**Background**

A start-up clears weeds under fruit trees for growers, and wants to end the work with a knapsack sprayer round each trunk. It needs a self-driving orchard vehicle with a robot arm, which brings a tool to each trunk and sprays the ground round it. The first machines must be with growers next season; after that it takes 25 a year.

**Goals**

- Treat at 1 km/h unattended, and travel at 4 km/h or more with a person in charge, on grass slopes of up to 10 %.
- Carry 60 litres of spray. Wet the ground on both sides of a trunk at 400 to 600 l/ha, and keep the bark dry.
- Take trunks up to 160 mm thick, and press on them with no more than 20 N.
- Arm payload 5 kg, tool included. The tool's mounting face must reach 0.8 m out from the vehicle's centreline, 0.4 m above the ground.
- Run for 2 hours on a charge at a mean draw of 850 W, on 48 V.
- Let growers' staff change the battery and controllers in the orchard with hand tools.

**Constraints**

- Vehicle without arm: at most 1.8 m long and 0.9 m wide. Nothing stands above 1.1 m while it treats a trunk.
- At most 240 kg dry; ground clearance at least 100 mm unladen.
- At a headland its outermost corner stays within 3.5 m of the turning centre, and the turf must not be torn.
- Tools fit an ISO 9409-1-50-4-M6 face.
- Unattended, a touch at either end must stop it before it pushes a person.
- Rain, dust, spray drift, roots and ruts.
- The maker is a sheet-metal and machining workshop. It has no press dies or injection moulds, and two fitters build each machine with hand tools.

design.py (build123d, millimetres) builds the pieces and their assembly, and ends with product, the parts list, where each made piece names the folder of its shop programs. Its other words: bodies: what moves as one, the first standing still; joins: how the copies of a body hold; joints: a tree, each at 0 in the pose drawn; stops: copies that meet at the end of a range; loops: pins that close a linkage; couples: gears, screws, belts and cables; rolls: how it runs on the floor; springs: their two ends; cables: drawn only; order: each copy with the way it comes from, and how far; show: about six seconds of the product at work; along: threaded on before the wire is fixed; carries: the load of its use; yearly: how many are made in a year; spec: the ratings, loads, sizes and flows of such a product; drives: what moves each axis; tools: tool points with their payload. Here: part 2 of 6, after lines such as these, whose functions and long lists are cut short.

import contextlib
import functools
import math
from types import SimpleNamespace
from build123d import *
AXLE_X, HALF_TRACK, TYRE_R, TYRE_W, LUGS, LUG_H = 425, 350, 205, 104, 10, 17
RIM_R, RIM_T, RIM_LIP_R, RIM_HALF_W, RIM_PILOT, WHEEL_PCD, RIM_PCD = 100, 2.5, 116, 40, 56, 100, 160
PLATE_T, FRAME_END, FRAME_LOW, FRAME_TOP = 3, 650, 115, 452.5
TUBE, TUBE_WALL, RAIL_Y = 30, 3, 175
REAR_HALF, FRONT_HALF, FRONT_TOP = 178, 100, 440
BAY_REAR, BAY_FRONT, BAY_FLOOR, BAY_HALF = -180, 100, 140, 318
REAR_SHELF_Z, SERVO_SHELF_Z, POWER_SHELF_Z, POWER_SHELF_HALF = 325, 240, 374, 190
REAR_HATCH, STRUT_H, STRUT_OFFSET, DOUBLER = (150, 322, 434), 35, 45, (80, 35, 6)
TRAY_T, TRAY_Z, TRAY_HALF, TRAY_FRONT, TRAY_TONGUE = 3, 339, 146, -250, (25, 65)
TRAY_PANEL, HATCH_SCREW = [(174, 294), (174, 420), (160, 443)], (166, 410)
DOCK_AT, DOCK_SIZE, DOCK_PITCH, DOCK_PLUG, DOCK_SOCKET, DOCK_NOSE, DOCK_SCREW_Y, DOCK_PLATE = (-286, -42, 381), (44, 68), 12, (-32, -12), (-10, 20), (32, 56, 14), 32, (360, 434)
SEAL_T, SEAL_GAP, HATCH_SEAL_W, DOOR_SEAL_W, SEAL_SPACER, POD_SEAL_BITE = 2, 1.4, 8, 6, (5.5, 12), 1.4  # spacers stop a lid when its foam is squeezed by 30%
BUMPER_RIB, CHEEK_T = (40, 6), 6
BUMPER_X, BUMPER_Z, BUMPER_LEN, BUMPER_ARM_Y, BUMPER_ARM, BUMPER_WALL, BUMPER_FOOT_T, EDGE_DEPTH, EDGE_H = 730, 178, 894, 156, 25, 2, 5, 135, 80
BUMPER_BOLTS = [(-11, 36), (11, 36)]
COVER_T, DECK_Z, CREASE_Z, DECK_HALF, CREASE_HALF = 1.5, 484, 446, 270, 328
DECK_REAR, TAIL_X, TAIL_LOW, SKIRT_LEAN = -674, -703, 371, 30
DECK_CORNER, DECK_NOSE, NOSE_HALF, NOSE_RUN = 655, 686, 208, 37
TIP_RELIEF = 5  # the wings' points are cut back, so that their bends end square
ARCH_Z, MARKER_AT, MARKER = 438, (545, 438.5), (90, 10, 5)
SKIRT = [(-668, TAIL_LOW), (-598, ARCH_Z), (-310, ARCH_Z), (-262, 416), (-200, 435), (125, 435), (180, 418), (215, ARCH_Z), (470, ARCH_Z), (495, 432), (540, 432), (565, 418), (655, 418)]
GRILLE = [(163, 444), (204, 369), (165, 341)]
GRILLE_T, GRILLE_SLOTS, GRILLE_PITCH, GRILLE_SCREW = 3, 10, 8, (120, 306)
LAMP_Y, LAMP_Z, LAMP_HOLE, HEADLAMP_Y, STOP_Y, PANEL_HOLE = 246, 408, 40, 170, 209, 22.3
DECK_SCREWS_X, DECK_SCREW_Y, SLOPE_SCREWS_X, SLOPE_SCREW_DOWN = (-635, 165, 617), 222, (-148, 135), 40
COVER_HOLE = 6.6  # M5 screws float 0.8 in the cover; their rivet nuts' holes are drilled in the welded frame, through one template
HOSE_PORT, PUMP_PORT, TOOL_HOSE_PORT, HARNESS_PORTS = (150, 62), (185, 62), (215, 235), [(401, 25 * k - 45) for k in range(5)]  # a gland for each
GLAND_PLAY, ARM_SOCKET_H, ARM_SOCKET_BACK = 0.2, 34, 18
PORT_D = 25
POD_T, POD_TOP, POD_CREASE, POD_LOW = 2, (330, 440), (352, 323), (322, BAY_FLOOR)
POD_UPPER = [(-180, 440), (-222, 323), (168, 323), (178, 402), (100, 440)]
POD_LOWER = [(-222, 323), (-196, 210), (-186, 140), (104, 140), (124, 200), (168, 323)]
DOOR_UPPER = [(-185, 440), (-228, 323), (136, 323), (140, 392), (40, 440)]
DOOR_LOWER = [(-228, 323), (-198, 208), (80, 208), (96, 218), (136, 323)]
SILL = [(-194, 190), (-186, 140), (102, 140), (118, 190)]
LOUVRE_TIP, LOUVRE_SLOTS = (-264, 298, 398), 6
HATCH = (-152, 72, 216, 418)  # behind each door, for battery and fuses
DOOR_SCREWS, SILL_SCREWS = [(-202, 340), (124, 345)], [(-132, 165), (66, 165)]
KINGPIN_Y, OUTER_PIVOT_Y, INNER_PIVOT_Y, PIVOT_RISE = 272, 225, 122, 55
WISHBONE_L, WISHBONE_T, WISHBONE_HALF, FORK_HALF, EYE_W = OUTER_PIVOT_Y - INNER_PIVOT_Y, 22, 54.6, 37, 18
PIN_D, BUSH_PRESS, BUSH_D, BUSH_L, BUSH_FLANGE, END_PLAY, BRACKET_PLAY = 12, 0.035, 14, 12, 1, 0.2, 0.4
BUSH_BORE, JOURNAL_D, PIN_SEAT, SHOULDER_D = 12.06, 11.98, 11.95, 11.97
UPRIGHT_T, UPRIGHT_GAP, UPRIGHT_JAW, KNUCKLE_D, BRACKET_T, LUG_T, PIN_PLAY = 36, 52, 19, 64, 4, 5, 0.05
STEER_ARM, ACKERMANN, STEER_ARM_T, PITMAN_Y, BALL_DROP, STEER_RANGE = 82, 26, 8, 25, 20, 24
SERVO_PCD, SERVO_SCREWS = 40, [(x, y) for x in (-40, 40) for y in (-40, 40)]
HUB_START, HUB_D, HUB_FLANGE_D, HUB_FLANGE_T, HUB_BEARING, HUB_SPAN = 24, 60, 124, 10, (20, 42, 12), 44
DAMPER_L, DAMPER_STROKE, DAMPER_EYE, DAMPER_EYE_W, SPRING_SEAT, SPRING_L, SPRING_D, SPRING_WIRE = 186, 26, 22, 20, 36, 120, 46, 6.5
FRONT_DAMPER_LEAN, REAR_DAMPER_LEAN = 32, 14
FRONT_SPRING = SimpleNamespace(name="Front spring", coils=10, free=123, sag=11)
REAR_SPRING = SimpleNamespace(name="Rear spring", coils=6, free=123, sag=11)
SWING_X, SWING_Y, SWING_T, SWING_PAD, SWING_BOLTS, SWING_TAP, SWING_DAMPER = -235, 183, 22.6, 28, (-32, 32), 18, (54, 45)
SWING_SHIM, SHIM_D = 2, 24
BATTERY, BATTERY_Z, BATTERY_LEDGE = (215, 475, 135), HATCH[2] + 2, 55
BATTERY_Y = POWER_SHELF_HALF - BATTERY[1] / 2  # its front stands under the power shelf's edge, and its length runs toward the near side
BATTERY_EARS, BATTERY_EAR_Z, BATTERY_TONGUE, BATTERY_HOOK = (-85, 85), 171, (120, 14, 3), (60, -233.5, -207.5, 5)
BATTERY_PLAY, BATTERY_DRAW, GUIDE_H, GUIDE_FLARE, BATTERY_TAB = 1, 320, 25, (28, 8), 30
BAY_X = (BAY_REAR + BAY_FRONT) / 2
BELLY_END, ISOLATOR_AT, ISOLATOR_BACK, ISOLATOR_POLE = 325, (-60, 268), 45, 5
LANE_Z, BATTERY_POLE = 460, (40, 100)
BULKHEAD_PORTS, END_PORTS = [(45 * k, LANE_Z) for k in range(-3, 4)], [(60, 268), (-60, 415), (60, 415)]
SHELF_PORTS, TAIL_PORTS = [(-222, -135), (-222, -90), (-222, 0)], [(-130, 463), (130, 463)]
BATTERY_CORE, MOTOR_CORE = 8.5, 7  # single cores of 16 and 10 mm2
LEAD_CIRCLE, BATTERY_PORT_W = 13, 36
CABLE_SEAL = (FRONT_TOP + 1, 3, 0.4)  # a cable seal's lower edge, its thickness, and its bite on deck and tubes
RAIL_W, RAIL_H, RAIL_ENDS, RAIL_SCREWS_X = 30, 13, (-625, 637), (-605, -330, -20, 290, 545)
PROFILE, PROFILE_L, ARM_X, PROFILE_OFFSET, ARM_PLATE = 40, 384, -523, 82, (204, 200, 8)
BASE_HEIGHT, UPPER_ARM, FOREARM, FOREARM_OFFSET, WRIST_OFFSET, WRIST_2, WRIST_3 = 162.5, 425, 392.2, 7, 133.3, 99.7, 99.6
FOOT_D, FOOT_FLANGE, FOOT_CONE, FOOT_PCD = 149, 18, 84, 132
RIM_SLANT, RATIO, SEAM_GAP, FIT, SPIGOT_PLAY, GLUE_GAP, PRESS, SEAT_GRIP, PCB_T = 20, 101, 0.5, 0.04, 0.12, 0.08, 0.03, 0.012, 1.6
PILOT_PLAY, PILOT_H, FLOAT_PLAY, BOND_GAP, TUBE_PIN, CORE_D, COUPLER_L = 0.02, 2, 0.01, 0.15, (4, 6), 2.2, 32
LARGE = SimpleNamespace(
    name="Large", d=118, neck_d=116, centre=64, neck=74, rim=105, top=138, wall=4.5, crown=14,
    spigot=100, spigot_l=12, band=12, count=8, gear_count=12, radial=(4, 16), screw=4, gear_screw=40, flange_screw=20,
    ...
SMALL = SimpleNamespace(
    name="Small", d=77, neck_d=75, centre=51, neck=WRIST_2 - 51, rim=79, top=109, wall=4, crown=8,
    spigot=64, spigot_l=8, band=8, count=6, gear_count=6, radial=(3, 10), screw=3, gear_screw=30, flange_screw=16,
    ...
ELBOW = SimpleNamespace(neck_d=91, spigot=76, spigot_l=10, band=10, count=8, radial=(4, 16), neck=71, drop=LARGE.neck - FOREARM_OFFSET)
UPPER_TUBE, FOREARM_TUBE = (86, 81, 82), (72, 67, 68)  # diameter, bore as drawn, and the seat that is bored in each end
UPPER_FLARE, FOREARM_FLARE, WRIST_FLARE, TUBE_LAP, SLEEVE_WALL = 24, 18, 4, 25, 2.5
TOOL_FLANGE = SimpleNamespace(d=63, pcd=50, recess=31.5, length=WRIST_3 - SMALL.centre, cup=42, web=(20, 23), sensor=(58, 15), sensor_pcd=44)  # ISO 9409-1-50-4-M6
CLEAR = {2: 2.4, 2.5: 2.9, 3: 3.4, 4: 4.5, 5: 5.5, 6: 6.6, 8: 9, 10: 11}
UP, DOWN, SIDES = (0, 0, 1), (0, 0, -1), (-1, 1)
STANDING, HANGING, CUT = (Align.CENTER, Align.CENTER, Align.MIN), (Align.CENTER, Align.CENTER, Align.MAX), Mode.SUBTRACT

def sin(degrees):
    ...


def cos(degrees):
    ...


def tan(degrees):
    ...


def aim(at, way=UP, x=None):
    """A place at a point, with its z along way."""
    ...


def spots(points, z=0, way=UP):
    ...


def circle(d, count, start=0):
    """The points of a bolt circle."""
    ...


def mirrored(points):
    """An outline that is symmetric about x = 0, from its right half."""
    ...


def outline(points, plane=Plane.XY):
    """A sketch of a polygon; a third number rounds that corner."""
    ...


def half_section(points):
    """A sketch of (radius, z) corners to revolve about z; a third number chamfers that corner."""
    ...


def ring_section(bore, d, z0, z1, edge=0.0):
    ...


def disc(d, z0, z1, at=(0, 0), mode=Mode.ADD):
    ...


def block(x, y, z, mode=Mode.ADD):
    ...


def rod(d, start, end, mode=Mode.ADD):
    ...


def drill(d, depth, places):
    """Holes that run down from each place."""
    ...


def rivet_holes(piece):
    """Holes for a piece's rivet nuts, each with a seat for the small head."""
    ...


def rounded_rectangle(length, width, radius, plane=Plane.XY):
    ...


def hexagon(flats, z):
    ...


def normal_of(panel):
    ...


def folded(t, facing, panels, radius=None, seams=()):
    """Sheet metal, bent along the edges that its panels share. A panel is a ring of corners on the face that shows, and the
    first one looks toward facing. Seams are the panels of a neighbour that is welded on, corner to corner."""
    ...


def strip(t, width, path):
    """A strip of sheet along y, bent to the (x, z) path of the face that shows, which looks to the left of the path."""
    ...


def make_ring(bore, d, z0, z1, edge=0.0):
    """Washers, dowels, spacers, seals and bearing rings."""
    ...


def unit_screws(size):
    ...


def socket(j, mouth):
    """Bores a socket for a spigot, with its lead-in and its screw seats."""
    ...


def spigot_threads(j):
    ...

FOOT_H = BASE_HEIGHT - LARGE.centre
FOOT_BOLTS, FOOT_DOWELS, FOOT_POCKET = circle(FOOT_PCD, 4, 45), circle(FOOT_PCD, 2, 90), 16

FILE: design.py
def make_foot():
    r = LARGE.spigot / 2
    with BuildPart() as foot:
        revolve(half_section([(r + 4, 0, 0.5), (FOOT_D / 2, 0, 0.5), (FOOT_D / 2, FOOT_FLANGE), (LARGE.neck_d / 2, FOOT_CONE), (LARGE.neck_d / 2, FOOT_H), (r - 4, FOOT_H), (r - 4, 70), (r + 4, 40)]), Axis.Z)
        socket(LARGE, Pos(0, 0, FOOT_H))
        with BuildSketch(Plane.XY.offset(FOOT_FLANGE)):
            with PolarLocations(FOOT_PCD / 2 + 10.5, 4, 45):
                SlotCenterToCenter(20, FOOT_POCKET)
        extrude(amount=FOOT_H, mode=CUT)
        drill(CLEAR[8], FOOT_FLANGE, spots(FOOT_BOLTS, FOOT_FLANGE))
        drill(8.05, 12, spots(FOOT_DOWELS, 0, DOWN))
    return foot.part


def tube_pin(tube, z, angle=180):
    """Where a dowel clocks a tube to its end, on the side toward the tank"""
    return aim((tube[0] / 2 * cos(angle), tube[0] / 2 * sin(angle), z), (cos(angle), sin(angle), 0))


def end_bores(j, tube):
    """In a tube end's spigot, and in its sleeve."""
    return j.spigot - 4 * j.radial[0], tube[2] - 2 * SLEEVE_WALL


def make_tube_end(j, tube, flare, pin_angle=180):
    """A spigot for a socket, a collar that sweeps in to the tube, and a sleeve that is bonded and pinned in the tube."""
    r, collar, sleeve, (throat, bore) = (j.spigot - SPIGOT_PLAY) / 2, j.neck_d / 2, (tube[2] - BOND_GAP) / 2, (d / 2 for d in end_bores(j, tube))
    sweep = collar - tube[0] / 2
    with BuildPart() as end:
        with BuildSketch(Plane.XZ):
            with BuildLine():
                Polyline((tube[0] / 2, flare), (sleeve, flare), (sleeve, flare + TUBE_LAP - 0.5), (sleeve - 0.5, flare + TUBE_LAP), (bore, flare + TUBE_LAP), (bore, flare),
                         (throat, 0), (throat, -j.spigot_l), (r - 0.5, -j.spigot_l), (r, 0.5 - j.spigot_l), (r, 0), (collar, 0), (collar, flare / 5))
                RadiusArc((collar, flare / 5), (tube[0] / 2, flare), round(2 * sweep + flare / 2))
            make_face()
        revolve(axis=Axis.Z)
        spigot_threads(j)
        drill(TUBE_PIN[0], TUBE_PIN[1], [tube_pin(tube, flare + TUBE_LAP / 2, pin_angle)])
    return end.part


def make_upper_tube_end():
    return make_tube_end(LARGE, UPPER_TUBE, UPPER_FLARE)


def make_forearm_top():
    return make_tube_end(ELBOW, FOREARM_TUBE, FOREARM_FLARE)


def make_forearm_end():
    return make_tube_end(SMALL, FOREARM_TUBE, WRIST_FLARE, 0)


UPPER_TUBE_L, FOREARM_TUBE_L = UPPER_ARM - 2 * (LARGE.neck + UPPER_FLARE), FOREARM - ELBOW.neck - FOREARM_FLARE - SMALL.neck - WRIST_FLARE


def tube_pins(tube, length):
    return [tube_pin(tube, z) for z in (TUBE_LAP / 2, length - TUBE_LAP / 2)]


def make_arm_tube(tube, length):
    r, bore, seat, deep = *(d / 2 for d in tube), TUBE_LAP + 1
    with BuildPart() as link:
        revolve(half_section([(seat, 0, 0.4), (r, 0), (r, length), (seat, length, 0.4), (seat, length - deep), (bore, length - deep), (bore, deep), (seat, deep)]), Axis.Z)
        drill(TUBE_PIN[0] + PILOT_PLAY, TUBE_PIN[1], tube_pins(tube, length))
    return link.part


def make_upper_tube():
    return make_arm_tube(UPPER_TUBE, UPPER_TUBE_L)


def make_forearm_tube():
    return make_arm_tube(FOREARM_TUBE, FOREARM_TUBE_L)


def make_coupler():
    """A keyed plug in its socket, on the arm's lead."""
    with BuildPart() as coupler:
        block((-5.5, 5.5), (-5, 5), (-COUPLER_L / 2, COUPLER_L / 2))
        block((5.5, 8), (-2, 2), (-5, 8))
    return coupler.part


ELBOW_MOUTH = aim((ELBOW.neck, 0, -ELBOW.drop), (1, 0, 0), UP)


def elbow_body(wall=(0, 0), past=0.0):
    """The bend from the large seam down to the forearm; with wall (at each end), the room in it."""
    big, small, first, last = LARGE.neck_d / 2, ELBOW.neck_d / 2, -LARGE.band, ELBOW.neck - ELBOW.band
    rings = []
    for k in range(9):
        a = 90 * k / 8
        outer = Vector(last - (last + big) * cos(a), 0, first - (ELBOW.drop + small + first) * sin(a))
        inner = Vector(last - (last - big) * cos(a), 0, first - (ELBOW.drop - small + first) * sin(a))
        across = inner - outer
        plane = Plane(origin=(inner + outer) / 2, x_dir=across, z_dir=(across.Z, 0, -across.X))
        thin = wall[0] + (wall[1] - wall[0]) * k / 8 - (3.5 * sin(2 * a) ** 0.5 if wall[0] and 0 < k < 8 else 0)
        rings.append(Wire.make_circle(across.length / 2 - thin, plane))
    with BuildPart() as body:
        loft([Face(ring) for ring in rings])
        extrude(Face(rings[0]), LARGE.band + past, UP)
        extrude(Face(rings[-1]), ELBOW.band + past, (1, 0, 0))
    return body.part


ELBOW_WALL = ((LARGE.neck_d - LARGE.spigot) / 2 + 2, (ELBOW.neck_d - ELBOW.spigot) / 2 + 2)


def make_elbow():
    with BuildPart() as elbow:
        add(elbow_body())
        add(elbow_body(ELBOW_WALL, 1), mode=CUT)
        socket(LARGE, Pos(0, 0, 0))
        socket(ELBOW, ELBOW_MOUTH)
    return elbow.part


SENSOR_SCREWS, FACE_SCREWS = circle(TOOL_FLANGE.sensor_pcd, 4), circle(TOOL_FLANGE.sensor_pcd, 4, 22.5)
TOOL_SCREWS, TOOL_DOWEL = circle(TOOL_FLANGE.pcd, 4, 45), (TOOL_FLANGE.pcd / 2, 0)
TOOL_SOCKET = aim((0, SMALL.neck_d / 2, -14), (0, 1, 0))
TOOL_SUPPLY, TOOL_SUPPLY_AT = (10, 20, 8), Rot(0, 0, 135) * Pos(17.5, 0, -TOOL_FLANGE.web[0])
SENSOR_LOW = -TOOL_FLANGE.web[1] - TOOL_FLANGE.sensor[1]


def make_sensor_housing():
    t, r, bore = TOOL_FLANGE, SMALL.neck_d / 2, SMALL.spigot / 2
    with BuildPart() as housing:
        revolve(half_section([(bore - 3, 0), (r, 0), (r, -t.cup, 1), (bore, -t.cup, 0.3), (bore, -t.web[1]), (8, -t.web[1]), (8, -t.web[0]), (bore - 3, -t.web[0])]), Axis.Z)
        socket(SMALL, Pos(0, 0, 0))
        drill(CLEAR[4], t.web[1] - t.web[0], spots(SENSOR_SCREWS, -t.web[0]))
        drill(8, r - bore + 4, [TOOL_SOCKET])
    return housing.part


def make_force_sensor():
    d, high = TOOL_FLANGE.sensor
    with BuildPart() as sensor:
        revolve(ring_section(0, d, 0, high, 0.5), Axis.Z)
        drill(4, 9, spots(SENSOR_SCREWS, high) + spots(FACE_SCREWS, 0, DOWN))
    return sensor.part


TOOL_FACE_T = TOOL_FLANGE.length + SENSOR_LOW


def make_tool_face():
    """ISO 9409-1-50-4-M6; the face is at z = 0."""
    t = TOOL_FLANGE
    with BuildPart() as face:
        revolve(half_section([(0, TOOL_FACE_T), (t.d / 2, TOOL_FACE_T, 0.3), (t.d / 2, 0, 0.5), (t.recess / 2, 0, 0.3), (t.recess / 2, 6), (0, 6)]), Axis.Z)
        drill(6, TOOL_FACE_T, spots([*TOOL_SCREWS], 0, DOWN))
        drill(6.02, TOOL_FACE_T, spots([TOOL_DOWEL], 0, DOWN))
        drill(CLEAR[4], TOOL_FACE_T, spots(FACE_SCREWS, 0, DOWN))
        drill(8, 4.6, spots(FACE_SCREWS, 0, DOWN))
    return face.part


def make_tool_socket():
    with BuildPart() as plug:
        disc(8, -6, 0)
        extrude(hexagon(10, 0), 2)
        disc(8, 2, 6)
    return plug.part


def make_socket_cap():
    """Screwed on the tool socket while no tool is plugged in"""
    with BuildPart() as cap:
        revolve(half_section([(4, 2), (5.5, 2), (5.5, 8, 0.6), (0, 8), (0, 6.5), (4, 6.5)]), Axis.Z)
    return cap.part


# ---------------------------------------------------------------- frame: plates are drawn as seen from the side (x, z) or the end (y, z)
FRONT_DAMPER_X = AXLE_X - FORK_HALF - BUSH_FLANGE - DAMPER_EYE_W / 2
FRONT_DAMPER_LOW = (OUTER_PIVOT_Y, TYRE_R + PIVOT_RISE)
FRONT_DAMPER_L = DAMPER_L - FRONT_SPRING.sag
FRONT_DAMPER_TOP = (OUTER_PIVOT_Y - FRONT_DAMPER_L * sin(FRONT_DAMPER_LEAN), TYRE_R + PIVOT_RISE + FRONT_DAMPER_L * cos(FRONT_DAMPER_LEAN))
REAR_DAMPER_LOW = (SWING_DAMPER[0] - AXLE_X, TYRE_R + SWING_DAMPER[1])
REAR_DAMPER_L = DAMPER_L - REAR_SPRING.sag
REAR_DAMPER_TOP = (REAR_DAMPER_LOW[0] + REAR_DAMPER_L * sin(REAR_DAMPER_LEAN), REAR_DAMPER_LOW[1] + REAR_DAMPER_L * cos(REAR_DAMPER_LEAN))
SWING_OUT = SWING_Y + END_PLAY + BUSH_FLANGE + SWING_T
CHEEK_Y, SWING_BOSS_L = SWING_OUT + BUSH_FLANGE + END_PLAY + SWING_SHIM, SWING_Y - SWING_SHIM - REAR_HALF
BOSS_SPIGOT, BOSS_INSIDE, BOSS_SINK, INNER_END = 20, 12, 10, FRAME_END - PLATE_T


def hand(side):
    return "near" if side < 0 else "far"


def unit_holes(units):
    return [(x + dx, y + dy) for size, _, (x, y) in units.values() for dx, dy in unit_screws(size)]


def bumper_holes():
    return [(s * BUMPER_ARM_Y + y, BUMPER_Z + z) for s in SIDES for y, z in BUMPER_BOLTS]


def pod_y(z, out=0.0):
    """The pod wall's outer face at a height."""
    y, z1 = POD_TOP if z >= POD_CREASE[1] else POD_LOW
    return POD_CREASE[0] + (y - POD_CREASE[0]) * (z - POD_CREASE[1]) / (z1 - POD_CREASE[1]) + 1.02 * out


def make_frame_tube():
    with BuildPart() as tube:
        extrude(rounded_rectangle(TUBE, TUBE, 3, Plane.YZ), FRAME_END, both=True)
        block((-FRAME_END, FRAME_END), (TUBE_WALL - TUBE / 2, TUBE / 2 - TUBE_WALL), (TUBE_WALL - TUBE / 2, TUBE / 2 - TUBE_WALL), mode=CUT)
        rivet_holes("Frame tube")
    return tube.part


def make_rear_side():
    x, front = -AXLE_X, BAY_REAR - PLATE_T
    with BuildPart() as plate:
        extrude(outline([(-INNER_END, FRAME_TOP), (-INNER_END, 155), (-600, FRAME_LOW), (x - 40, FRAME_LOW, 8), (x - 40, 285, 30), (x + 80, 285, 25), (x + 80, FRAME_LOW, 8),
                         (front - 40, FRAME_LOW), (front, BAY_FLOOR), (front, FRAME_TOP)]), PLATE_T)
        drill(BOSS_SPIGOT + 0.2, PLATE_T, spots([(SWING_X, TYRE_R), REAR_DAMPER_TOP], PLATE_T))
    return plate.part


def make_front_side():
    rear, rod_x = BAY_FRONT + PLATE_T, AXLE_X - STEER_ARM
    with BuildPart() as plate:
        extrude(outline([(rear, FRONT_TOP), (rear, BAY_FLOOR - 15), (rod_x - 18, BAY_FLOOR - 15, 4), (rod_x - 18, 208, 8), (rod_x + 34, 208, 8), (rod_x + 34, 167, 6), (rod_x + 17, 167, 4),
                         (rod_x + 17, BAY_FLOOR - 15, 4), (600, BAY_FLOOR - 15), (INNER_END, 150), (INNER_END, FRONT_TOP)]), PLATE_T)
        for x in (250, 560):
            extrude(outline([(x - 32, 345, 4), (x, 325, 4), (x + 32, 345, 4), (x, 365, 4)]), PLATE_T, mode=CUT)
        block((INNER_END - BUMPER_RIB[0], INNER_END), (BUMPER_Z - BUMPER_RIB[1] / 2 - 0.1, BUMPER_Z + BUMPER_RIB[1] / 2 + 0.1), (0, PLATE_T), mode=CUT)
    return plate.part


def make_bumper_rib():
    """Behind the front end's ears, in line with the bumper's arms: it takes a knock of 9 kN on one arm to the front sides."""
    depth, t = BUMPER_RIB
    with BuildPart() as rib:
        extrude(outline(mirrored([(REAR_HALF, 0), (REAR_HALF, 14, 4), (FRONT_HALF + 10, depth, 10)])), t / 2, both=True)
    return rib.part


def make_rear_end():
    """The controllers' tray slides out through its hatch."""
    (half, low, high), tongue = REAR_HATCH, RAIL_Y - TUBE / 2 - 0.3
    with BuildPart() as plate:
        extrude(outline(mirrored([(REAR_HALF, 150, 5), (REAR_HALF, FRAME_TOP), (tongue, FRAME_TOP), (tongue, DECK_Z - COVER_T - 1, 3)])), PLATE_T)
        extrude(outline(mirrored([(half, low, 3), (half, high, 6)])), PLATE_T, mode=CUT)
        rivet_holes("Rear end")
        drill(PANEL_HOLE, PLATE_T, spots([ISOLATOR_AT], PLATE_T))
        drill(PORT_D, PLATE_T, spots([END_PORTS[0], *TAIL_PORTS], PLATE_T))
    return plate.part


def make_front_end():
    wide = RAIL_Y + TUBE / 2
    with BuildPart() as plate:
        extrude(outline(mirrored([(REAR_HALF, 150, 5), (REAR_HALF, 228, 5), (FRONT_HALF, 250), (FRONT_HALF, 400), (wide, 435), (wide, FRAME_TOP)])), PLATE_T)
        rivet_holes("Front end")
        drill(PORT_D, PLATE_T, spots(END_PORTS, PLATE_T))
    return plate.part


def make_bulkhead():
    notch, top, edge = RAIL_Y + TUBE / 2, DECK_Z - COVER_T - 0.5, lambda z: (pod_y(z, -POD_T - 0.05), z)
    with BuildPart() as plate:
        extrude(outline(mirrored([edge(BAY_FLOOR), edge(POD_CREASE[1]), edge(428), (312, 428), (312, 454.4), (DECK_HALF - 1, top), (notch + 0.2, top), (notch + 0.2, FRAME_TOP),
                                  (notch - TUBE - 0.2, FRAME_TOP), (notch - TUBE - 0.2, top)])), PLATE_T)
        drill(PORT_D, PLATE_T, spots(BULKHEAD_PORTS, PLATE_T))
        with BuildSketch(), Locations(BULKHEAD_PORTS[3]):
            SlotOverall(BATTERY_PORT_W, PORT_D)
        extrude(amount=PLATE_T, mode=CUT)
        for s in SIDES:
            block((s * (TRAY_TONGUE[0] - 1), s * (TRAY_TONGUE[1] + 1)), (TRAY_Z - TRAY_T - 0.5, TRAY_Z + 0.5), (0, PLATE_T), mode=CUT)
    return plate.part


def lead_place(port, slot):
    (y, z), (dy, dz) = BULKHEAD_PORTS[port], circle(LEAD_CIRCLE, 3, 90)[slot]
    return y + dy, z + dz


def make_cable_seal(leads):
    """Rubber sheet over a bulkhead's ports, pressed against deck and frame tubes. Each lead is drawn through a hole of its own size, which holds it clear of the steel.
    The bay still breathes by the bulkheads' notches under the wings, and drains at its floor's edges"""
    low, t, bite = CABLE_SEAL
    half = RAIL_Y - TUBE / 2 + bite
    with BuildPart() as seal:
        block((-half, half), (low, DECK_Z - COVER_T + bite), (0, t))
        for port, sizes in enumerate(leads):
            for slot, d in enumerate(sizes):
                if d:
                    disc(d, 0, t, lead_place(port, slot), mode=CUT)
    return seal.part


def make_bay_floor():
    with BuildPart() as plate:
        block((BAY_REAR - BAY_X, BAY_FRONT - BAY_X), (-BAY_HALF, BAY_HALF), (0, PLATE_T))
    return plate.part


def make_battery_ledge():
    """One on each bulkhead, level with the hatch: the battery slides in on them."""
    edge = BAY_FRONT - BAY_X
    with BuildPart() as ledge:
        block((edge - BATTERY_LEDGE, edge), (-BAY_HALF, BAY_HALF), (-PLATE_T, 0))
    return ledge.part


def make_battery_guide():
    """It stands on a ledge, and flares toward the far door; the battery runs along its face at z = 0."""
    (run, out), end = GUIDE_FLARE, BAY_HALF - 8
    with BuildPart() as guide:
        add(strip(PLATE_T, GUIDE_H, [(BATTERY_Y - BATTERY[1] / 2, 0), (end - run, 0), (end, -out)]))
    return guide.part


def make_battery_stop():
    """Across the ledges at the battery's seat; its notch holds the battery's tongue down."""
    half, (width, _, t) = BAY_FRONT - BAY_X, BATTERY_TONGUE
    with BuildPart() as stop:
        extrude(outline(mirrored([(width / 2 + 2, t + 0.5), (width / 2 + 2, 0), (half, 0), (half, GUIDE_H)])), PLATE_T)
    return stop.part


def make_battery_catch():
    """Between the ledges: the battery's hook meets it while the ledges still carry the battery's middle, and must be lifted over."""
    half = BAY_FRONT - BAY_X - BATTERY_LEDGE
    with BuildPart() as catch:
        block((-half, half), (0, 30), (-PLATE_T, 0))
    return catch.part


TAB_NUT_Z = BATTERY_Z + BATTERY_EAR_Z - POWER_SHELF_Z


def make_battery_tab():
    """It stands on the power shelf's edge; a screw from the far door draws one of the battery's ears against it."""
    with BuildPart() as tab:
        extrude(outline(mirrored([(BATTERY_TAB / 2, 0), (BATTERY_TAB / 2, BATTERY_TAB, 4)])), PLATE_T)
        rivet_holes("Battery tab")
    return tab.part


TRAY_BACK, PANEL_SCREWS = -FRAME_END - SEAL_GAP, mirrored([GRILLE_SCREW, HATCH_SCREW])
DOCK = Plane.YZ.offset(DOCK_AT[0]).location * Pos(*DOCK_AT[1:], 0)
DOCK_SCREWS, PLUG_SCREWS = [(s * DOCK_SCREW_Y, 0) for s in SIDES], [(DOCK_AT[0] + sum(DOCK_PLUG) / 2, DOCK_AT[1] + s * DOCK_SCREW_Y) for s in SIDES]


def make_controller_tray():
    """A drawer that is wired on the bench and slides in through the tail. Its tongues enter the bulkhead, and its plug the dock's socket."""
    (inner, outer), tip = TRAY_TONGUE, BAY_REAR + 6
    top = mirrored([(TRAY_HALF, TRAY_BACK), (TRAY_HALF, TRAY_FRONT), (outer, TRAY_FRONT), (outer, tip - 5), (outer - 5, tip), (inner + 5, tip), (inner, tip - 5), (inner, TRAY_FRONT)])
    legs = [[(x, s * TRAY_HALF, z) for x, z in ((TRAY_BACK, TRAY_Z), (TRAY_FRONT, TRAY_Z), (TRAY_FRONT, REAR_SHELF_Z), (TRAY_BACK, REAR_SHELF_Z))] for s in SIDES]
    with BuildPart() as tray:
        add(folded(TRAY_T, UP, [[(x, y, TRAY_Z) for y, x in top], *legs]))
        rivet_holes("Controller tray")
    return tray.part


def make_tray_panel():
    """Welded across the tray's end, it shuts the hatch, and gives the controllers' heat to the air behind the grille"""
    with BuildPart() as panel:
        extrude(outline(mirrored([(*corner, 5) for corner in TRAY_PANEL])), TRAY_T)
        drill(CLEAR[6], TRAY_T, spots(PANEL_SCREWS, TRAY_T))
    return panel.part


def make_hatch_seal():
    (half, low, high), w = REAR_HATCH, HATCH_SEAL_W
    with BuildPart() as seal:
        extrude(outline(mirrored([(half + w, low - w, 3 + w), (half + w, high + w, 6 + w)])), SEAL_T)
        extrude(outline(mirrored([(half, low, 3), (half, high, 6)])), SEAL_T, mode=CUT)
    return seal.part


def make_dock_plate():
    """Between the rear sides, over the tray"""
    (_, y, z), (width, height) = DOCK_AT, DOCK_SIZE
    with BuildPart() as plate:
        block((PLATE_T - REAR_HALF, REAR_HALF - PLATE_T), DOCK_PLATE, (0, PLATE_T))
        block((y - width / 2 - 1, y + width / 2 + 1), (DOCK_PLATE[0], z + height / 2 + 1), (0, PLATE_T), mode=CUT)
        rivet_holes("Dock plate")
    return plate.part


def make_dock_socket():
    """Its flange lies on the dock plate, z = 0. Its insert floats 2 mm each way, and is not drawn"""
    (mouth, back), (width, height, depth) = DOCK_SOCKET, DOCK_NOSE
    with BuildPart() as shell:
        extrude(rounded_rectangle(*DOCK_SIZE, 3, Plane.XY.offset(mouth)), back - mouth)
        extrude(rounded_rectangle(2 * DOCK_SCREW_Y + 16, 20, 4), -3)
        extrude(rounded_rectangle(width + 4, height + 4, 4, Plane.XY.offset(mouth)), depth, mode=CUT)
        drill(CLEAR[5], 3, spots(DOCK_SCREWS))
    return shell.part


def make_dock_plug():
    """It stands on the tray, and its tapered nose finds the socket."""
    (back, face), (width, height, depth), floor = DOCK_PLUG, DOCK_NOSE, TRAY_Z - DOCK_AT[2]
    with BuildPart() as shell:
        extrude(rounded_rectangle(width, height, 4, Plane.XY.offset(face)), depth)
        chamfer(shell.edges().group_by(Axis.Z)[-1], 2)
        block((-DOCK_SIZE[0] / 2, DOCK_SIZE[0] / 2), (floor, DOCK_SIZE[1] / 2), DOCK_PLUG)
        block((-DOCK_SCREW_Y - 8, DOCK_SCREW_Y + 8), (floor, floor + 3), DOCK_PLUG)
        drill(CLEAR[5], 3, [aim((x, floor + 3, (back + face) / 2), (0, 1, 0)) for x, _ in DOCK_SCREWS])
    return shell.part


def make_power_shelf():
    """Over the battery; the hatches reach all that stands on it."""
    with BuildPart() as plate:
        block((BAY_REAR - BAY_X, BAY_FRONT - BAY_X), (-POWER_SHELF_HALF, POWER_SHELF_HALF), (0, PLATE_T))
        rivet_holes("Power shelf")
    return plate.part


def make_cross_strut():
    """Between the front sides, where the dampers and the lower wishbones press on them."""
    with BuildPart() as strut:
        block((PLATE_T - FRONT_HALF, FRONT_HALF - PLATE_T), (-STRUT_H / 2, STRUT_H / 2), (0, BRACKET_T))
    return strut.part


def make_damper_doubler():
    """Inside a rear side, up against the frame tube; it takes the damper boss's moment."""
    width, drop, t = DOUBLER
    with BuildPart() as doubler:
        extrude(outline(mirrored([(width / 2, -drop, 15), (width / 2, FRAME_TOP - REAR_DAMPER_TOP[1])])), t)
        disc(BOSS_SPIGOT + 0.2, 0, t, mode=CUT)
    return doubler.part


def make_rear_shelf():
    with BuildPart() as plate:
        block((-INNER_END, BAY_REAR - PLATE_T), (PLATE_T - REAR_HALF, REAR_HALF - PLATE_T), (0, PLATE_T))
        drill(PORT_D, PLATE_T, spots(SHELF_PORTS, PLATE_T))
    return plate.part


def make_servo_shelf():
    with BuildPart() as plate:
        block((-70, 70), (PLATE_T - FRONT_HALF, FRONT_HALF - PLATE_T), (0, PLATE_T))
        drill(64, PLATE_T, [Pos(0, 0, PLATE_T)])
        rivet_holes("Servo shelf")
    return plate.part


def make_belly_plate():
    with BuildPart() as plate:
        block((BAY_FRONT + PLATE_T, BELLY_END), (PLATE_T - FRONT_HALF, FRONT_HALF - PLATE_T), (0, PLATE_T))
        rivet_holes("Belly plate")
    return plate.part


TAB_HOLE, TAB_W, TAB_LEG = DECK_SCREW_Y - RAIL_Y - TUBE / 2, 24, 20


def make_cover_tab():
    """An angle; its leg is welded to the flat of a frame tube or a bulkhead."""
    with BuildPart() as tab:
        add(strip(PLATE_T, TAB_W, [(0, -TAB_LEG), (0, 0), (TAB_HOLE + TAB_W / 2, 0)]))
        rivet_holes("Cover tab")
    return tab.part


BRACKET_INSIDE = WISHBONE_HALF + BUSH_FLANGE + BRACKET_PLAY
PIVOT_HOLES = [aim((s * (BRACKET_INSIDE + BRACKET_T), 0, INNER_PIVOT_Y - FRONT_HALF), (s, 0, 0)) for s in (1, -1)]


def make_pivot_bracket():
    """Its back lies on z = 0. The pin's shoulder passes through both ears."""
    x, rise = BRACKET_INSIDE + BRACKET_T, INNER_PIVOT_Y - FRONT_HALF
    with BuildPart() as bracket:
        add(strip(BRACKET_T, 30, [(x, rise + 14), (x, 0), (-x, 0), (-x, rise + 14)]))
        drill(PIN_D + PIN_PLAY, BRACKET_T, PIVOT_HOLES)
    return bracket.part


def make_damper_lug():
    reach = FRONT_DAMPER_TOP[0] - FRONT_HALF
    with BuildPart() as lug:
        extrude(outline([(-reach, -18), (14, -13, 10), (14, 13, 10), (-reach, 18)]), LUG_T)
        disc(PIN_D + PIN_PLAY, 0, LUG_T, mode=CUT)
    return lug.part

def make_boss(d, length, bore):
    """Welded into a side plate, whose outer face is z = 0."""
    with BuildPart() as boss:
        revolve(half_section([(bore / 2, -BOSS_INSIDE), (BOSS_SPIGOT / 2, -BOSS_INSIDE, 0.5), (BOSS_SPIGOT / 2, 0), (d / 2, 0), (d / 2, length, 0.5), (bore / 2, length)]), Axis.Z)
    return boss.part


def make_swing_boss():
    return make_boss(32, SWING_BOSS_L, PIN_D + PIN_PLAY)


def make_swing_cheek():
    """On the bulkhead, outside a trailing arm: with the boss it holds the pivot in double shear."""
    root = BAY_REAR - PLATE_T - SWING_X
    with BuildPart() as cheek:
        extrude(outline([(root, -45), (root, 45), (-19, 16, 14), (-19, -16, 14)]), CHEEK_T)
        disc(PIN_D + PIN_PLAY, 0, CHEEK_T, mode=CUT)
    return cheek.part


def make_damper_boss():
    """The screw's shoulder is sunk in it, so that the thread takes no bending."""
    length = SWING_OUT - REAR_HALF
    with BuildPart() as boss:
        add(make_boss(26, length, 10))
        drill(PIN_D + PIN_PLAY, BOSS_SINK, [Pos(0, 0, length)])
    return boss.part


def pod_panel(points, side, out=0.0):
    return [(x, side * pod_y(z, out), z) for x, z in points]


def pod_place(x, z, side, out=0.0):
    y, z1 = POD_TOP if z >= POD_CREASE[1] else POD_LOW
    normal = Vector(0, side, (POD_CREASE[0] - y) / (z1 - POD_CREASE[1])).normalized()
    return aim(Vector(x, side * pod_y(z), z) + normal * out, normal, (1, 0, 0))


def make_pod_wall(side):
    x0, x1, z0, z1 = HATCH
    with BuildPart() as wall:
        add(folded(POD_T, (0, side, 0), [pod_panel(POD_UPPER, side), pod_panel(POD_LOWER, side)]))
        for edge in (z0, z1):
            place, reach = pod_place((x0 + x1) / 2, edge, side), abs(edge - POD_CREASE[1]) + 20
            inward = side if edge == z1 else -side
            extrude(rounded_rectangle(x1 - x0, reach, 3, Plane(place * Pos(0, inward * reach / 2, 0))), 12, both=True, mode=CUT)
        rivet_holes(f"{hand(side).title()} pod wall")
    return wall.part


def make_pod_seal():
    """A sponge profile on the pod wall's top edge. The deck's skirt beds in it, and its sloping lip sheds the deck's water over the door"""
    (y, z), lip, top, low = POD_TOP, POD_TOP[0] + DOOR_OUT + 0.5, CREASE_Z - 1, POD_TOP[1] - 4
    inner = pod_place(0, z, 1, -POD_T).position
    skirt = lambda height, bite: (skirt_point(0, height, 1)[1] - bite, height)
    corners = [(y, z), (lip, z), (lip, z + 1.5), skirt(top, -0.8), skirt(top, POD_SEAL_BITE), skirt(low, POD_SEAL_BITE), (pod_y(low, -POD_T), low), (inner.Y, inner.Z)]
    with BuildPart() as seal:
        extrude(outline(corners, Plane.YZ), BAY_FRONT - BAY_X, both=True)
    return seal.part


def make_door_seal():
    """Foam tape, laid round a pod wall's hatch"""
    (x0, x1, z0, z1), w = HATCH, DOOR_SEAL_W
    heights, front = (z0 - w, POD_CREASE[1], z1 + w), Plane(origin=(0, 0, (z0 + z1) / 2), x_dir=(1, 0, 0), z_dir=(0, 1, 0))
    with BuildPart() as seal:
        extrude(outline([*((pod_y(z), z) for z in heights), *((pod_y(z, SEAL_T), z) for z in reversed(heights))], Plane.YZ), x1 - x0, both=True)
        extrude(rounded_rectangle(x1 - x0 + 2 * w, z1 - z0 + 2 * w, 3 + w, front), 2 * HALF_TRACK, mode=Mode.INTERSECT)
        extrude(rounded_rectangle(x1 - x0, z1 - z0, 3, front), 2 * HALF_TRACK, mode=CUT)
    return seal.part


DOOR_OUT = SEAL_GAP + COVER_T


def make_door(side):
    """A creased panel whose rear edge turns in toward the wheel, with cooling slots."""
    upper = pod_panel(DOOR_UPPER, side, DOOR_OUT)
    top, low, tip = Vector(upper[0]), Vector(upper[1]), Vector(LOUVRE_TIP[0], side * LOUVRE_TIP[1], LOUVRE_TIP[2])
    normal = normal_of([top, low, tip])
    with BuildPart() as door:
        add(folded(COVER_T, (0, side, 0), [upper, pod_panel(DOOR_LOWER, side, DOOR_OUT), [top, low, tip]], POD_T + COVER_T / 2 + 1))
        for k in range(LOUVRE_SLOTS):
            share = 0.2 + 0.11 * k
            start = top + (low - top) * share
            across = tip - (top + (low - top) * 0.52)
            length = 0.62 * across.length * min(share / 0.52, (1 - share) / 0.48)
            middle = start + across.normalized() * (11 + length / 2 - 2)
            extrude(rounded_rectangle(length - 4, 3, 1.2, Plane(origin=middle, x_dir=across, z_dir=normal)), COVER_T + 1, both=True, mode=CUT)
        drill(CLEAR[4], COVER_T + 1, [pod_place(x, z, side, DOOR_OUT + 0.5) for x, z in DOOR_SCREWS])
    return door.part


def sill_point(x, z):
    return x, (z - POD_LOW[1]) * math.dist(POD_LOW, POD_CREASE) / (POD_CREASE[1] - POD_LOW[1])


def make_sill():
    with BuildPart() as sill:
        extrude(outline([(*sill_point(x, z), 2) for x, z in SILL]), COVER_T)
        drill(CLEAR[4], COVER_T, spots([sill_point(*p) for p in SILL_SCREWS], COVER_T))
    return sill.part


BATTERY_SCREWS = [aim((x, BATTERY[1] / 2 + BATTERY_TONGUE[2], BATTERY_EAR_Z), (0, 1, 0)) for x in BATTERY_EARS]


def make_battery():
    """Its poles, its handle and its two ears look toward the far door; at the other end are a tongue and a ramped hook."""
    (length, width, height), (tongue, reach, t), (hook, ramp, face, drop) = BATTERY, BATTERY_TONGUE, BATTERY_HOOK
    with BuildPart() as battery:
        extrude(rounded_rectangle(length, width, 6), height)
        extrude(outline([(-width / 2, 0), (-width / 2, t), (4 - width / 2 - reach, t), (-width / 2 - reach, 1), (-width / 2 - reach, 0)], Plane.YZ), tongue / 2, both=True)
        extrude(outline([(ramp, 0), (face - 4, -drop), (face, -drop), (face, 0)], Plane.YZ), hook / 2, both=True)
        for x in BATTERY_EARS:
            block((x - BATTERY_TAB / 2, x + BATTERY_TAB / 2), (width / 2, width / 2 + t), (height - 30, BATTERY_EAR_Z + 12))
        drill(CLEAR[6], t, BATTERY_SCREWS)
        block((-58, 58), (width / 2, width / 2 + 40), (50, 62))
        block((-48, 48), (width / 2, width / 2 + 30), (50, 62), mode=CUT)
        for s in SIDES:
            rod(24, (s * BATTERY_POLE[0], width / 2, BATTERY_POLE[1]), (s * BATTERY_POLE[0], width / 2 + 8, BATTERY_POLE[1]))
    return battery.part


def make_box_tube(size, length):
    with BuildPart() as tube:
        extrude(rounded_rectangle(size, size, 2), length)
        block((BUMPER_WALL - size / 2, size / 2 - BUMPER_WALL), (BUMPER_WALL - size / 2, size / 2 - BUMPER_WALL), (0, length), mode=CUT)
    return tube.part


def make_bumper_beam():
    return make_box_tube(TUBE, BUMPER_LEN)


def make_bumper_arm():
    return make_box_tube(BUMPER_ARM, BUMPER_X - FRAME_END - BUMPER_FOOT_T)


def make_bumper_foot():
    with BuildPart() as foot:
        extrude(outline(mirrored([(22, -22, 4), (22, 47, 4)])), BUMPER_FOOT_T)
        drill(CLEAR[6], BUMPER_FOOT_T, spots([*BUMPER_BOLTS, (0, 0)], BUMPER_FOOT_T))
    return foot.part


def make_tube_plug():
    inside = TUBE / 2 - BUMPER_WALL + 0.02
    with BuildPart() as plug:
        extrude(rounded_rectangle(TUBE, TUBE, 2), 3)
        block((-inside, inside), (-inside, inside), (-12, 0))
    return plug.part


def make_safety_edge():
    """A skinned foam body on its back plate, with a contact all along its nose."""
    high = EDGE_H / 2
    flank = [(0, high - 2), (5, high - 2), (5, high), (EDGE_DEPTH, high, 30)]
    with BuildPart() as edge:
        extrude(outline([*flank, *((x, -y, *r) for x, y, *r in reversed(flank))]), BUMPER_LEN / 2 + 3, both=True)
    return edge.part


# ---------------------------------------------------------------- cover
def skirt_point(x, z, side):
    return x, side * (CREASE_HALF - (CREASE_Z - z) * tan(SKIRT_LEAN)), z


CREASE_CORNER, NOSE_X, NOSE_LOW_HALF = DECK_CORNER + NOSE_RUN, DECK_NOSE + NOSE_RUN, NOSE_HALF + CREASE_HALF - DECK_HALF
DECK_PANELS = [
    [(x, y, DECK_Z) for y, x in mirrored([(DECK_HALF, DECK_REAR), (DECK_HALF, DECK_CORNER), (NOSE_HALF, DECK_NOSE)])],
    *([(DECK_REAR, s * DECK_HALF, DECK_Z), (DECK_CORNER, s * DECK_HALF, DECK_Z), (CREASE_CORNER, s * CREASE_HALF, CREASE_Z), (TAIL_X, s * CREASE_HALF, CREASE_Z)] for s in SIDES),
    *([skirt_point(x, z, s) for x, z in [(CREASE_CORNER, CREASE_Z), (TAIL_X, CREASE_Z), (TAIL_X, TAIL_LOW), *SKIRT]] for s in SIDES)]
TAIL_PANELS = [
    [(x, y, z) for y, x, z in mirrored([(DECK_HALF, DECK_REAR, DECK_Z), (CREASE_HALF, TAIL_X, CREASE_Z), (GRILLE[0][0] + 1, TAIL_X, CREASE_Z)])],
    *([(TAIL_X, s * (GRILLE[0][0] + 1), CREASE_Z), skirt_point(TAIL_X, CREASE_Z, s), skirt_point(TAIL_X, TAIL_LOW, s), (TAIL_X, s * (GRILLE[1][0] + 1), TAIL_LOW)] for s in SIDES)]
NOSE_PANELS = [
    [(x, y, z) for y, x, z in mirrored([(NOSE_HALF, DECK_NOSE, DECK_Z), (NOSE_LOW_HALF, NOSE_X, CREASE_Z)])],
    *([(DECK_NOSE, s * NOSE_HALF, DECK_Z), (DECK_CORNER, s * DECK_HALF, DECK_Z), (CREASE_CORNER, s * CREASE_HALF, CREASE_Z), (NOSE_X, s * NOSE_LOW_HALF, CREASE_Z)] for s in SIDES),
    [(NOSE_X, y, z) for y, z in mirrored([(NOSE_LOW_HALF, CREASE_Z), (NOSE_HALF, TAIL_LOW)])]]
SLOPE = math.degrees(math.atan2(DECK_Z - CREASE_Z, CREASE_HALF - DECK_HALF))


def slope_place(x, side, out=0.0):
    place = aim((x, side * (DECK_HALF + SLOPE_SCREW_DOWN * cos(SLOPE)), DECK_Z - SLOPE_SCREW_DOWN * sin(SLOPE)), (0, side * sin(SLOPE), cos(SLOPE)), (1, 0, 0))
    return place * Pos(0, 0, out)


def tail_place(y):
    return aim(((DECK_REAR + TAIL_X) / 2, y, (DECK_Z + CREASE_Z) / 2), (CREASE_Z - DECK_Z, 0, DECK_REAR - TAIL_X), (0, 1, 0))


DECK_SCREWS = [(x, s * DECK_SCREW_Y) for x in DECK_SCREWS_X for s in SIDES]
RAIL_SCREWS = [(x, s * RAIL_Y) for x in RAIL_SCREWS_X for s in SIDES]
TAIL_LAMPS = [aim((TAIL_X, s * LAMP_Y, LAMP_Z), (-1, 0, 0)) for s in SIDES]
HEADLAMPS = [aim((NOSE_X, s * HEADLAMP_Y, LAMP_Z), (1, 0, 0)) for s in SIDES]
MARKERS = [aim(skirt_point(*MARKER_AT, s), (0, s * cos(SKIRT_LEAN), -sin(SKIRT_LEAN)), (-s, 0, 0)) for s in SIDES]


def make_deck():
    with BuildPart() as deck:
        add(folded(COVER_T, UP, DECK_PANELS, seams=[*TAIL_PANELS, *NOSE_PANELS[:3]]))
        drill(COVER_HOLE, COVER_T + 1, spots(DECK_SCREWS + RAIL_SCREWS, DECK_Z) + [slope_place(x, s, 0.5) for x in SLOPE_SCREWS_X for s in SIDES])
        for d, ports in ((PANEL_HOLE, [(ARM_X, 0)]), (16 + GLAND_PLAY, [HOSE_PORT]), (12 + GLAND_PLAY, [PUMP_PORT, TOOL_HOSE_PORT, *HARNESS_PORTS])):
            drill(d, COVER_T, spots(ports, DECK_Z))
        drill(4, COVER_T + 1, [place * Pos(0, 0, 0.5) for place in MARKERS])
        split(bisect_by=Plane.YZ.offset(CREASE_CORNER - TIP_RELIEF), keep=Keep.BOTTOM)
    return deck.part


def make_tail_panel():
    with BuildPart() as tail:
        add(folded(COVER_T, (-1, 0, 0), TAIL_PANELS, seams=DECK_PANELS))
        drill(LAMP_HOLE, COVER_T, TAIL_LAMPS)
        drill(PANEL_HOLE, COVER_T, [tail_place(s * STOP_Y) for s in SIDES])
    return tail.part


def make_nose_panel():
    with BuildPart() as nose:
        add(folded(COVER_T, (1, 0, 0), NOSE_PANELS, seams=DECK_PANELS[:3]))
        drill(LAMP_HOLE, COVER_T, HEADLAMPS)
    return nose.part


def make_grille():
    (top_y, top_z), (wide_y, wide_z), (y, low) = GRILLE
    back, foot = TRAY_BACK - TRAY_T - GRILLE_T, GRILLE_SCREW[1] - 12
    ledge = lambda a, b: [(a[0], -y, a[1]), (a[0], y, a[1]), (b[0], y, b[1]), (b[0], -y, b[1])]
    with BuildPart() as grille:
        add(folded(GRILLE_T, (-1, 0, 0), [[(TAIL_X, v, z) for v, z in mirrored(GRILLE)], ledge((TAIL_X, low), (back, low)), ledge((back, low), (back, foot))]))
        for k in range(GRILLE_SLOTS):
            z = top_z - 8 - GRILLE_PITCH * k
            half = top_y + (wide_y - top_y) * (top_z - max(z, wide_z + 8)) / (top_z - wide_z) - 18
            extrude(rounded_rectangle(2 * half, 3.5, 1.5, Plane(origin=(TAIL_X, 0, z), x_dir=(0, 1, 0), z_dir=(1, 0, 0))), GRILLE_T, mode=CUT)
        drill(CLEAR[5], GRILLE_T, [aim((back, v, z), (-1, 0, 0)) for v, z in mirrored([GRILLE_SCREW])])
    return grille.part


def make_lamp():
    r = LAMP_HOLE / 2
    with BuildPart() as lamp:
        revolve(half_section([(0, 4), (r - 7, 3), (r - 6, 1.5), (r, 1.5), (r + 1, 3), (r + 6, 3, 1), (r + 6, 0), (r, 0), (r, -COVER_T), (r + 0.5, -COVER_T), (r - 1, -6), (r - 1, -20, 2), (0, -20)]), Axis.Z)
    return lamp.part


def make_marker_lamp():
    length, high, t = MARKER
    with BuildPart() as lamp:
        extrude(outline(mirrored([(length / 2, high / 2), (length / 2 - 8, -high / 2, 4)])), t)
    return lamp.part


def make_panel_part(head, behind):
    """A switch or socket for a 22 mm hole: its head's (radius, z) outline, on an M22 x 1 barrel."""
    with BuildPart() as part:
        revolve(half_section([(0, -behind), (10, -behind, 1), (10, -14), (11, -14), (11, 0), *head, (0, head[-1][1])]), Axis.Z)
    return part.part


def make_stop_button():
    return make_panel_part([(17, 0), (17, 2), (15, 5), (9, 5), (9, 9), (15, 9), (15, 15, 2), (10, 16.4), (9.5, 15.8), (9, 16.7), (8, 17)], 32)


def make_charge_socket():
    with BuildPart() as plug:
        add(make_panel_part([(17, 0), (17, 7, 1.5), (12, 8)], 26))
        extrude(outline([(-30, 0, 5), (0, -17), (30, 0, 5), (0, 17)]), 3)
        for s in SIDES:
            disc(5, 3, 4.5, (s * 21, 0))
    return plug.part


def make_isolator():
    with BuildPart() as isolator:
        add(make_panel_part([(17, 0), (17, 6, 1), (7, 6), (7, 14)], ISOLATOR_BACK))
        block((-16, 16), (-3, 3), (12, 24))
    return isolator.part


def make_isolator_boot():
    """Stretched over the isolator's back and its two leads"""
    mouth, end = 26 - ISOLATOR_BACK, -ISOLATOR_BACK - 10
    with BuildPart() as boot:
        revolve(half_section([(0, end), (12.5, end, 1.5), (12.5, mouth), (9.7, mouth), (9.7, end + 3), (0, end + 3)]), Axis.Z)
        drill(BATTERY_CORE, 3, spots([(s * ISOLATOR_POLE, 0) for s in SIDES], end + 3))
    return boot.part


def make_arm_socket():
    """With the arm's plug locked in it."""
    return make_panel_part([(15, 0), (15, 4, 1), (11, 4), (11, 8), (13, 8), (13, 18, 1), (9, 20), (7, ARM_SOCKET_H)], ARM_SOCKET_BACK)


def make_panel_nut():
    with BuildPart() as nut:
        extrude(hexagon(26, 0), 4)
        disc(22, 0, 4, mode=CUT)
    return nut.part


# ---------------------------------------------------------------- suspension, steering and wheels
def make_wishbone():
    """The inner pivot runs along x through the origin, the outer one at y = WISHBONE_L."""
    e, fork, eye = WISHBONE_T / 2, UPRIGHT_T / 2 + END_PLAY + BUSH_FLANGE, WISHBONE_HALF - EYE_W
    with BuildPart() as arm:
        extrude(outline(mirrored([(eye, 22, 7), (eye, -e, 2), (WISHBONE_HALF, -e, 2), (WISHBONE_HALF, 16, 10), (FORK_HALF, WISHBONE_L - 42, 10), (FORK_HALF, WISHBONE_L + e, 2),
                                  (fork, WISHBONE_L + e, 2), (fork, WISHBONE_L - 26, 7)])), e, both=True)
        extrude(outline(mirrored([(29, 34, 7), (17, WISHBONE_L - 40, 7)])), e, both=True, mode=CUT)
        drill(BUSH_D, 2 * WISHBONE_HALF, [aim((WISHBONE_HALF, y, 0), (1, 0, 0)) for y in (0, WISHBONE_L)])
    return arm.part


KINGPIN_REACH = KINGPIN_Y - OUTER_PIVOT_Y
KINGPIN_L = UPRIGHT_GAP + 2 * UPRIGHT_JAW
KINGPIN_HOLE = aim((KINGPIN_REACH, KINGPIN_L / 2, 0), (0, 1, 0))
PIN_SCREWS = [*(aim((0, s * (PIVOT_RISE + 12), 0), (0, s, 0)) for s in SIDES), aim((KINGPIN_REACH + 12, (UPRIGHT_GAP + UPRIGHT_JAW) / 2, 0), (1, 0, 0))]


def make_upright():
    """Seen from the end: the wishbones' pins on x = 0, the kingpin at x = KINGPIN_REACH. A set screw keeps each from turning.
    The kingpin's shoulder lies in both jaws, which are reamed in line: 2.6 kN on a bump is 11 MPa on a jaw, and its thread only holds the nut."""
    gap, jaw, tip, end = UPRIGHT_GAP / 2, UPRIGHT_GAP / 2 + UPRIGHT_JAW, KINGPIN_REACH + 12, PIVOT_RISE + 12
    half = [(-12, end, 10), (12, end, 10), (12, jaw, 7), (tip, jaw, 4), (tip, gap, 1), (10, gap, 7)]
    with BuildPart() as upright:
        extrude(outline([*half, *((x, -y, r) for x, y, r in reversed(half))]), UPRIGHT_T / 2, both=True)
        drill(PIN_SEAT, UPRIGHT_T, spots([(0, s * PIVOT_RISE) for s in SIDES], UPRIGHT_T / 2))
        drill(PIN_D, KINGPIN_L, [KINGPIN_HOLE])
        drill(5, 12, PIN_SCREWS)
    return upright.part


def make_pivot_pin():
    return make_ring(0, JOURNAL_D, -FORK_HALF, FORK_HALF, 0.8)


DAMPER_PIN_HEAD = FORK_HALF + BUSH_FLANGE + DAMPER_EYE_W + END_PLAY


def make_damper_pin():
    head, r = DAMPER_PIN_HEAD, JOURNAL_D / 2
    with BuildPart() as pin:
        revolve(half_section([(0, -FORK_HALF), (r, -FORK_HALF, 0.8), (r, head), (9, head), (9, head + 4, 0.5), (0, head + 4)]), Axis.Z)
    return pin.part


KNUCKLE_H, STUB_END = UPRIGHT_GAP - 2 * BUSH_FLANGE - END_PLAY, HUB_START + HUB_SPAN + 26
STUB_THREAD = 24


def make_knuckle():
    """The stub axle runs along z from the kingpin, which runs along y."""
    r, seat, nut = KNUCKLE_D / 2, HUB_BEARING[0] / 2 - 0.005, STUB_END - STUB_THREAD
    with BuildPart() as knuckle:
        revolve(half_section([(0, -15), (r, -15, 3), (r, 17, 1), (13, 17), (13, HUB_START), (seat, HUB_START), (seat, nut, 0.5), (6.5, nut), (6.5, nut + 4), (8, nut + 4), (8, STUB_END, 1), (0, STUB_END)]), Axis.Z)
        block((-r, r), (-KNUCKLE_H / 2, KNUCKLE_H / 2), (-15, STUB_END), mode=Mode.INTERSECT)
        drill(BUSH_D, KNUCKLE_H, [aim((0, KNUCKLE_H / 2, 0), (0, 1, 0))])
    return knuckle.part


def make_steering_arm():
    root = -KNUCKLE_D / 2
    with BuildPart() as arm:
        extrude(outline([(root, -11), (root, 14), (-STEER_ARM - 13, 11 - ACKERMANN, 11), (-STEER_ARM - 13, -ACKERMANN - 13, 11), (8 - STEER_ARM, -ACKERMANN - 13, 11)], Plane.XY.offset(-STEER_ARM_T / 2)), STEER_ARM_T)
        drill(10.2, STEER_ARM_T, [Pos(-STEER_ARM, -ACKERMANN, STEER_ARM_T / 2)])
    return arm.part


def make_pitman_arm():
    half = [(30, 30, 22), (-STEER_ARM - 14, PITMAN_Y + 15, 12)]
    with BuildPart() as arm:
        extrude(outline([*half, *((x, -y, r) for x, y, r in reversed(half))], Plane.XY.offset(-STEER_ARM_T / 2)), STEER_ARM_T)
        drill(10.2, STEER_ARM_T, spots([(-STEER_ARM, s * PITMAN_Y) for s in SIDES], STEER_ARM_T / 2))
        drill(CLEAR[6], STEER_ARM_T, spots(circle(SERVO_PCD, 4, 45), STEER_ARM_T / 2))
        drill(16.2, STEER_ARM_T, [Pos(0, 0, STEER_ARM_T / 2)])
    return arm.part


SERVO_DROP = SERVO_SHELF_Z + PLATE_T - TYRE_R - STEER_ARM_T / 2


def make_servo_case():
    with BuildPart() as case:
        extrude(rounded_rectangle(100, 100, 8), 8)
        disc(90, 8, 80)
        disc(62, -12, 0)
        rod(64, (0, 0, 46), (165, 0, 46))
        block((120, 145), (-12, 12), (70, 88))
        revolve(half_section([(0, -12), (15.05, -12), (15.05, 20), (20, 20), (20, 30), (0, 30)]), Axis.Z, mode=CUT)
        drill(CLEAR[6], 8, spots(SERVO_SCREWS, 8))
    return case.part


def make_servo_output():
    with BuildPart() as output:
        revolve(half_section([(0, -SERVO_DROP - 5), (8, -SERVO_DROP - 5, 0.5), (8, -SERVO_DROP), (28, -SERVO_DROP), (28, -14), (15, -14), (15, 20.1), (19.9, 20.1), (19.9, 29.9), (0, 29.9)]), Axis.Z)
        drill(6, 16, spots(circle(SERVO_PCD, 4, 45), -SERVO_DROP, DOWN))
    return output.part


def make_ball_stud():
    """DIN 71802, 16 mm ball at the origin, M10."""
    with BuildPart() as stud:
        Sphere(8)
        disc(8, 0, BALL_DROP - 5)
        extrude(hexagon(13, BALL_DROP - 5), 5)
        disc(10, BALL_DROP, BALL_DROP + 21)
    return stud.part


SOCKET_REACH, TIE_ROD_THREAD = 35, 26
TIE_ROD_L = KINGPIN_Y - ACKERMANN - PITMAN_Y - 2 * (SOCKET_REACH - 14)


def make_ball_socket():
    with BuildPart() as cup:
        revolve(half_section([(0, -11), (11, -11, 4), (11, 4.5), (0, 4.5)]), Axis.Z)
        rod(14, (6, 0, -2.5), (SOCKET_REACH, 0, -2.5))
        Sphere(8.05, mode=CUT)
        drill(10, 17, [aim((SOCKET_REACH, 0, -2.5), (1, 0, 0))])
    return cup.part


def make_tie_rod():
    half, shoulder = TIE_ROD_L / 2, TIE_ROD_L / 2 - TIE_ROD_THREAD
    end = [(0, half), (5, half, 1), (5, shoulder + 3), (3.9, shoulder + 3), (3.9, shoulder), (6, shoulder, 0.5)]
    with BuildPart() as tie:
        revolve(half_section([*end, *((r, -z, *c) for r, z, *c in reversed(end))]), Axis.Z)
    return tie.part


def make_thin_nut():
    with BuildPart() as nut:
        extrude(hexagon(16, 0), 5)
        disc(10, 0, 5, mode=CUT)
    return nut.part


HUB_FACE = HALF_TRACK - RIM_T - KINGPIN_Y - HUB_START


def make_hub():
    r, width, pilot = (HUB_BEARING[1] - SEAT_GRIP) / 2, HUB_BEARING[2], RIM_PILOT / 2 - 0.1
    with BuildPart() as hub:
        revolve(half_section([(r, 0, 0.5), (HUB_D / 2, 0, 1), (HUB_D / 2, HUB_FACE - HUB_FLANGE_T), (HUB_FLANGE_D / 2, HUB_FACE - HUB_FLANGE_T, 0.5), (HUB_FLANGE_D / 2, HUB_FACE, 0.5), (pilot, HUB_FACE),
                              (pilot, HUB_FACE + 7, 1), (r, HUB_FACE + 7, 0.5), (r, HUB_SPAN - width), (r - 2, HUB_SPAN - width), (r - 2, width), (r, width)]), Axis.Z)
        drill(10, HUB_FLANGE_T, spots(circle(WHEEL_PCD, 4), HUB_FACE))
    return hub.part


def make_hub_cap():
    """Pressed into the hub's mouth, which is z = 0."""
    r, high = HUB_BEARING[1] / 2, STUB_END - HUB_START - HUB_FACE - 7 + 4
    with BuildPart() as cap:
        revolve(half_section([(r - 1.5, -7), (r + 0.02, -7, 0.5), (r + 0.02, 0), (r + 3, 0), (r + 3, 2), (r, 2), (r - 1, high, 3), (0, high), (0, high - 1.5), (r - 2.5, high - 1.5, 2.2), (r - 1.5, 0)]), Axis.Z)
    return cap.part


def make_hub_spacer():
    return make_ring(HUB_BEARING[0] + 0.2, 26, 0, HUB_SPAN - 2 * HUB_BEARING[2], 0.3)


def make_hub_washer():
    return make_ring(HUB_BEARING[0] + 0.2, 26, 0, 4, 0.3)
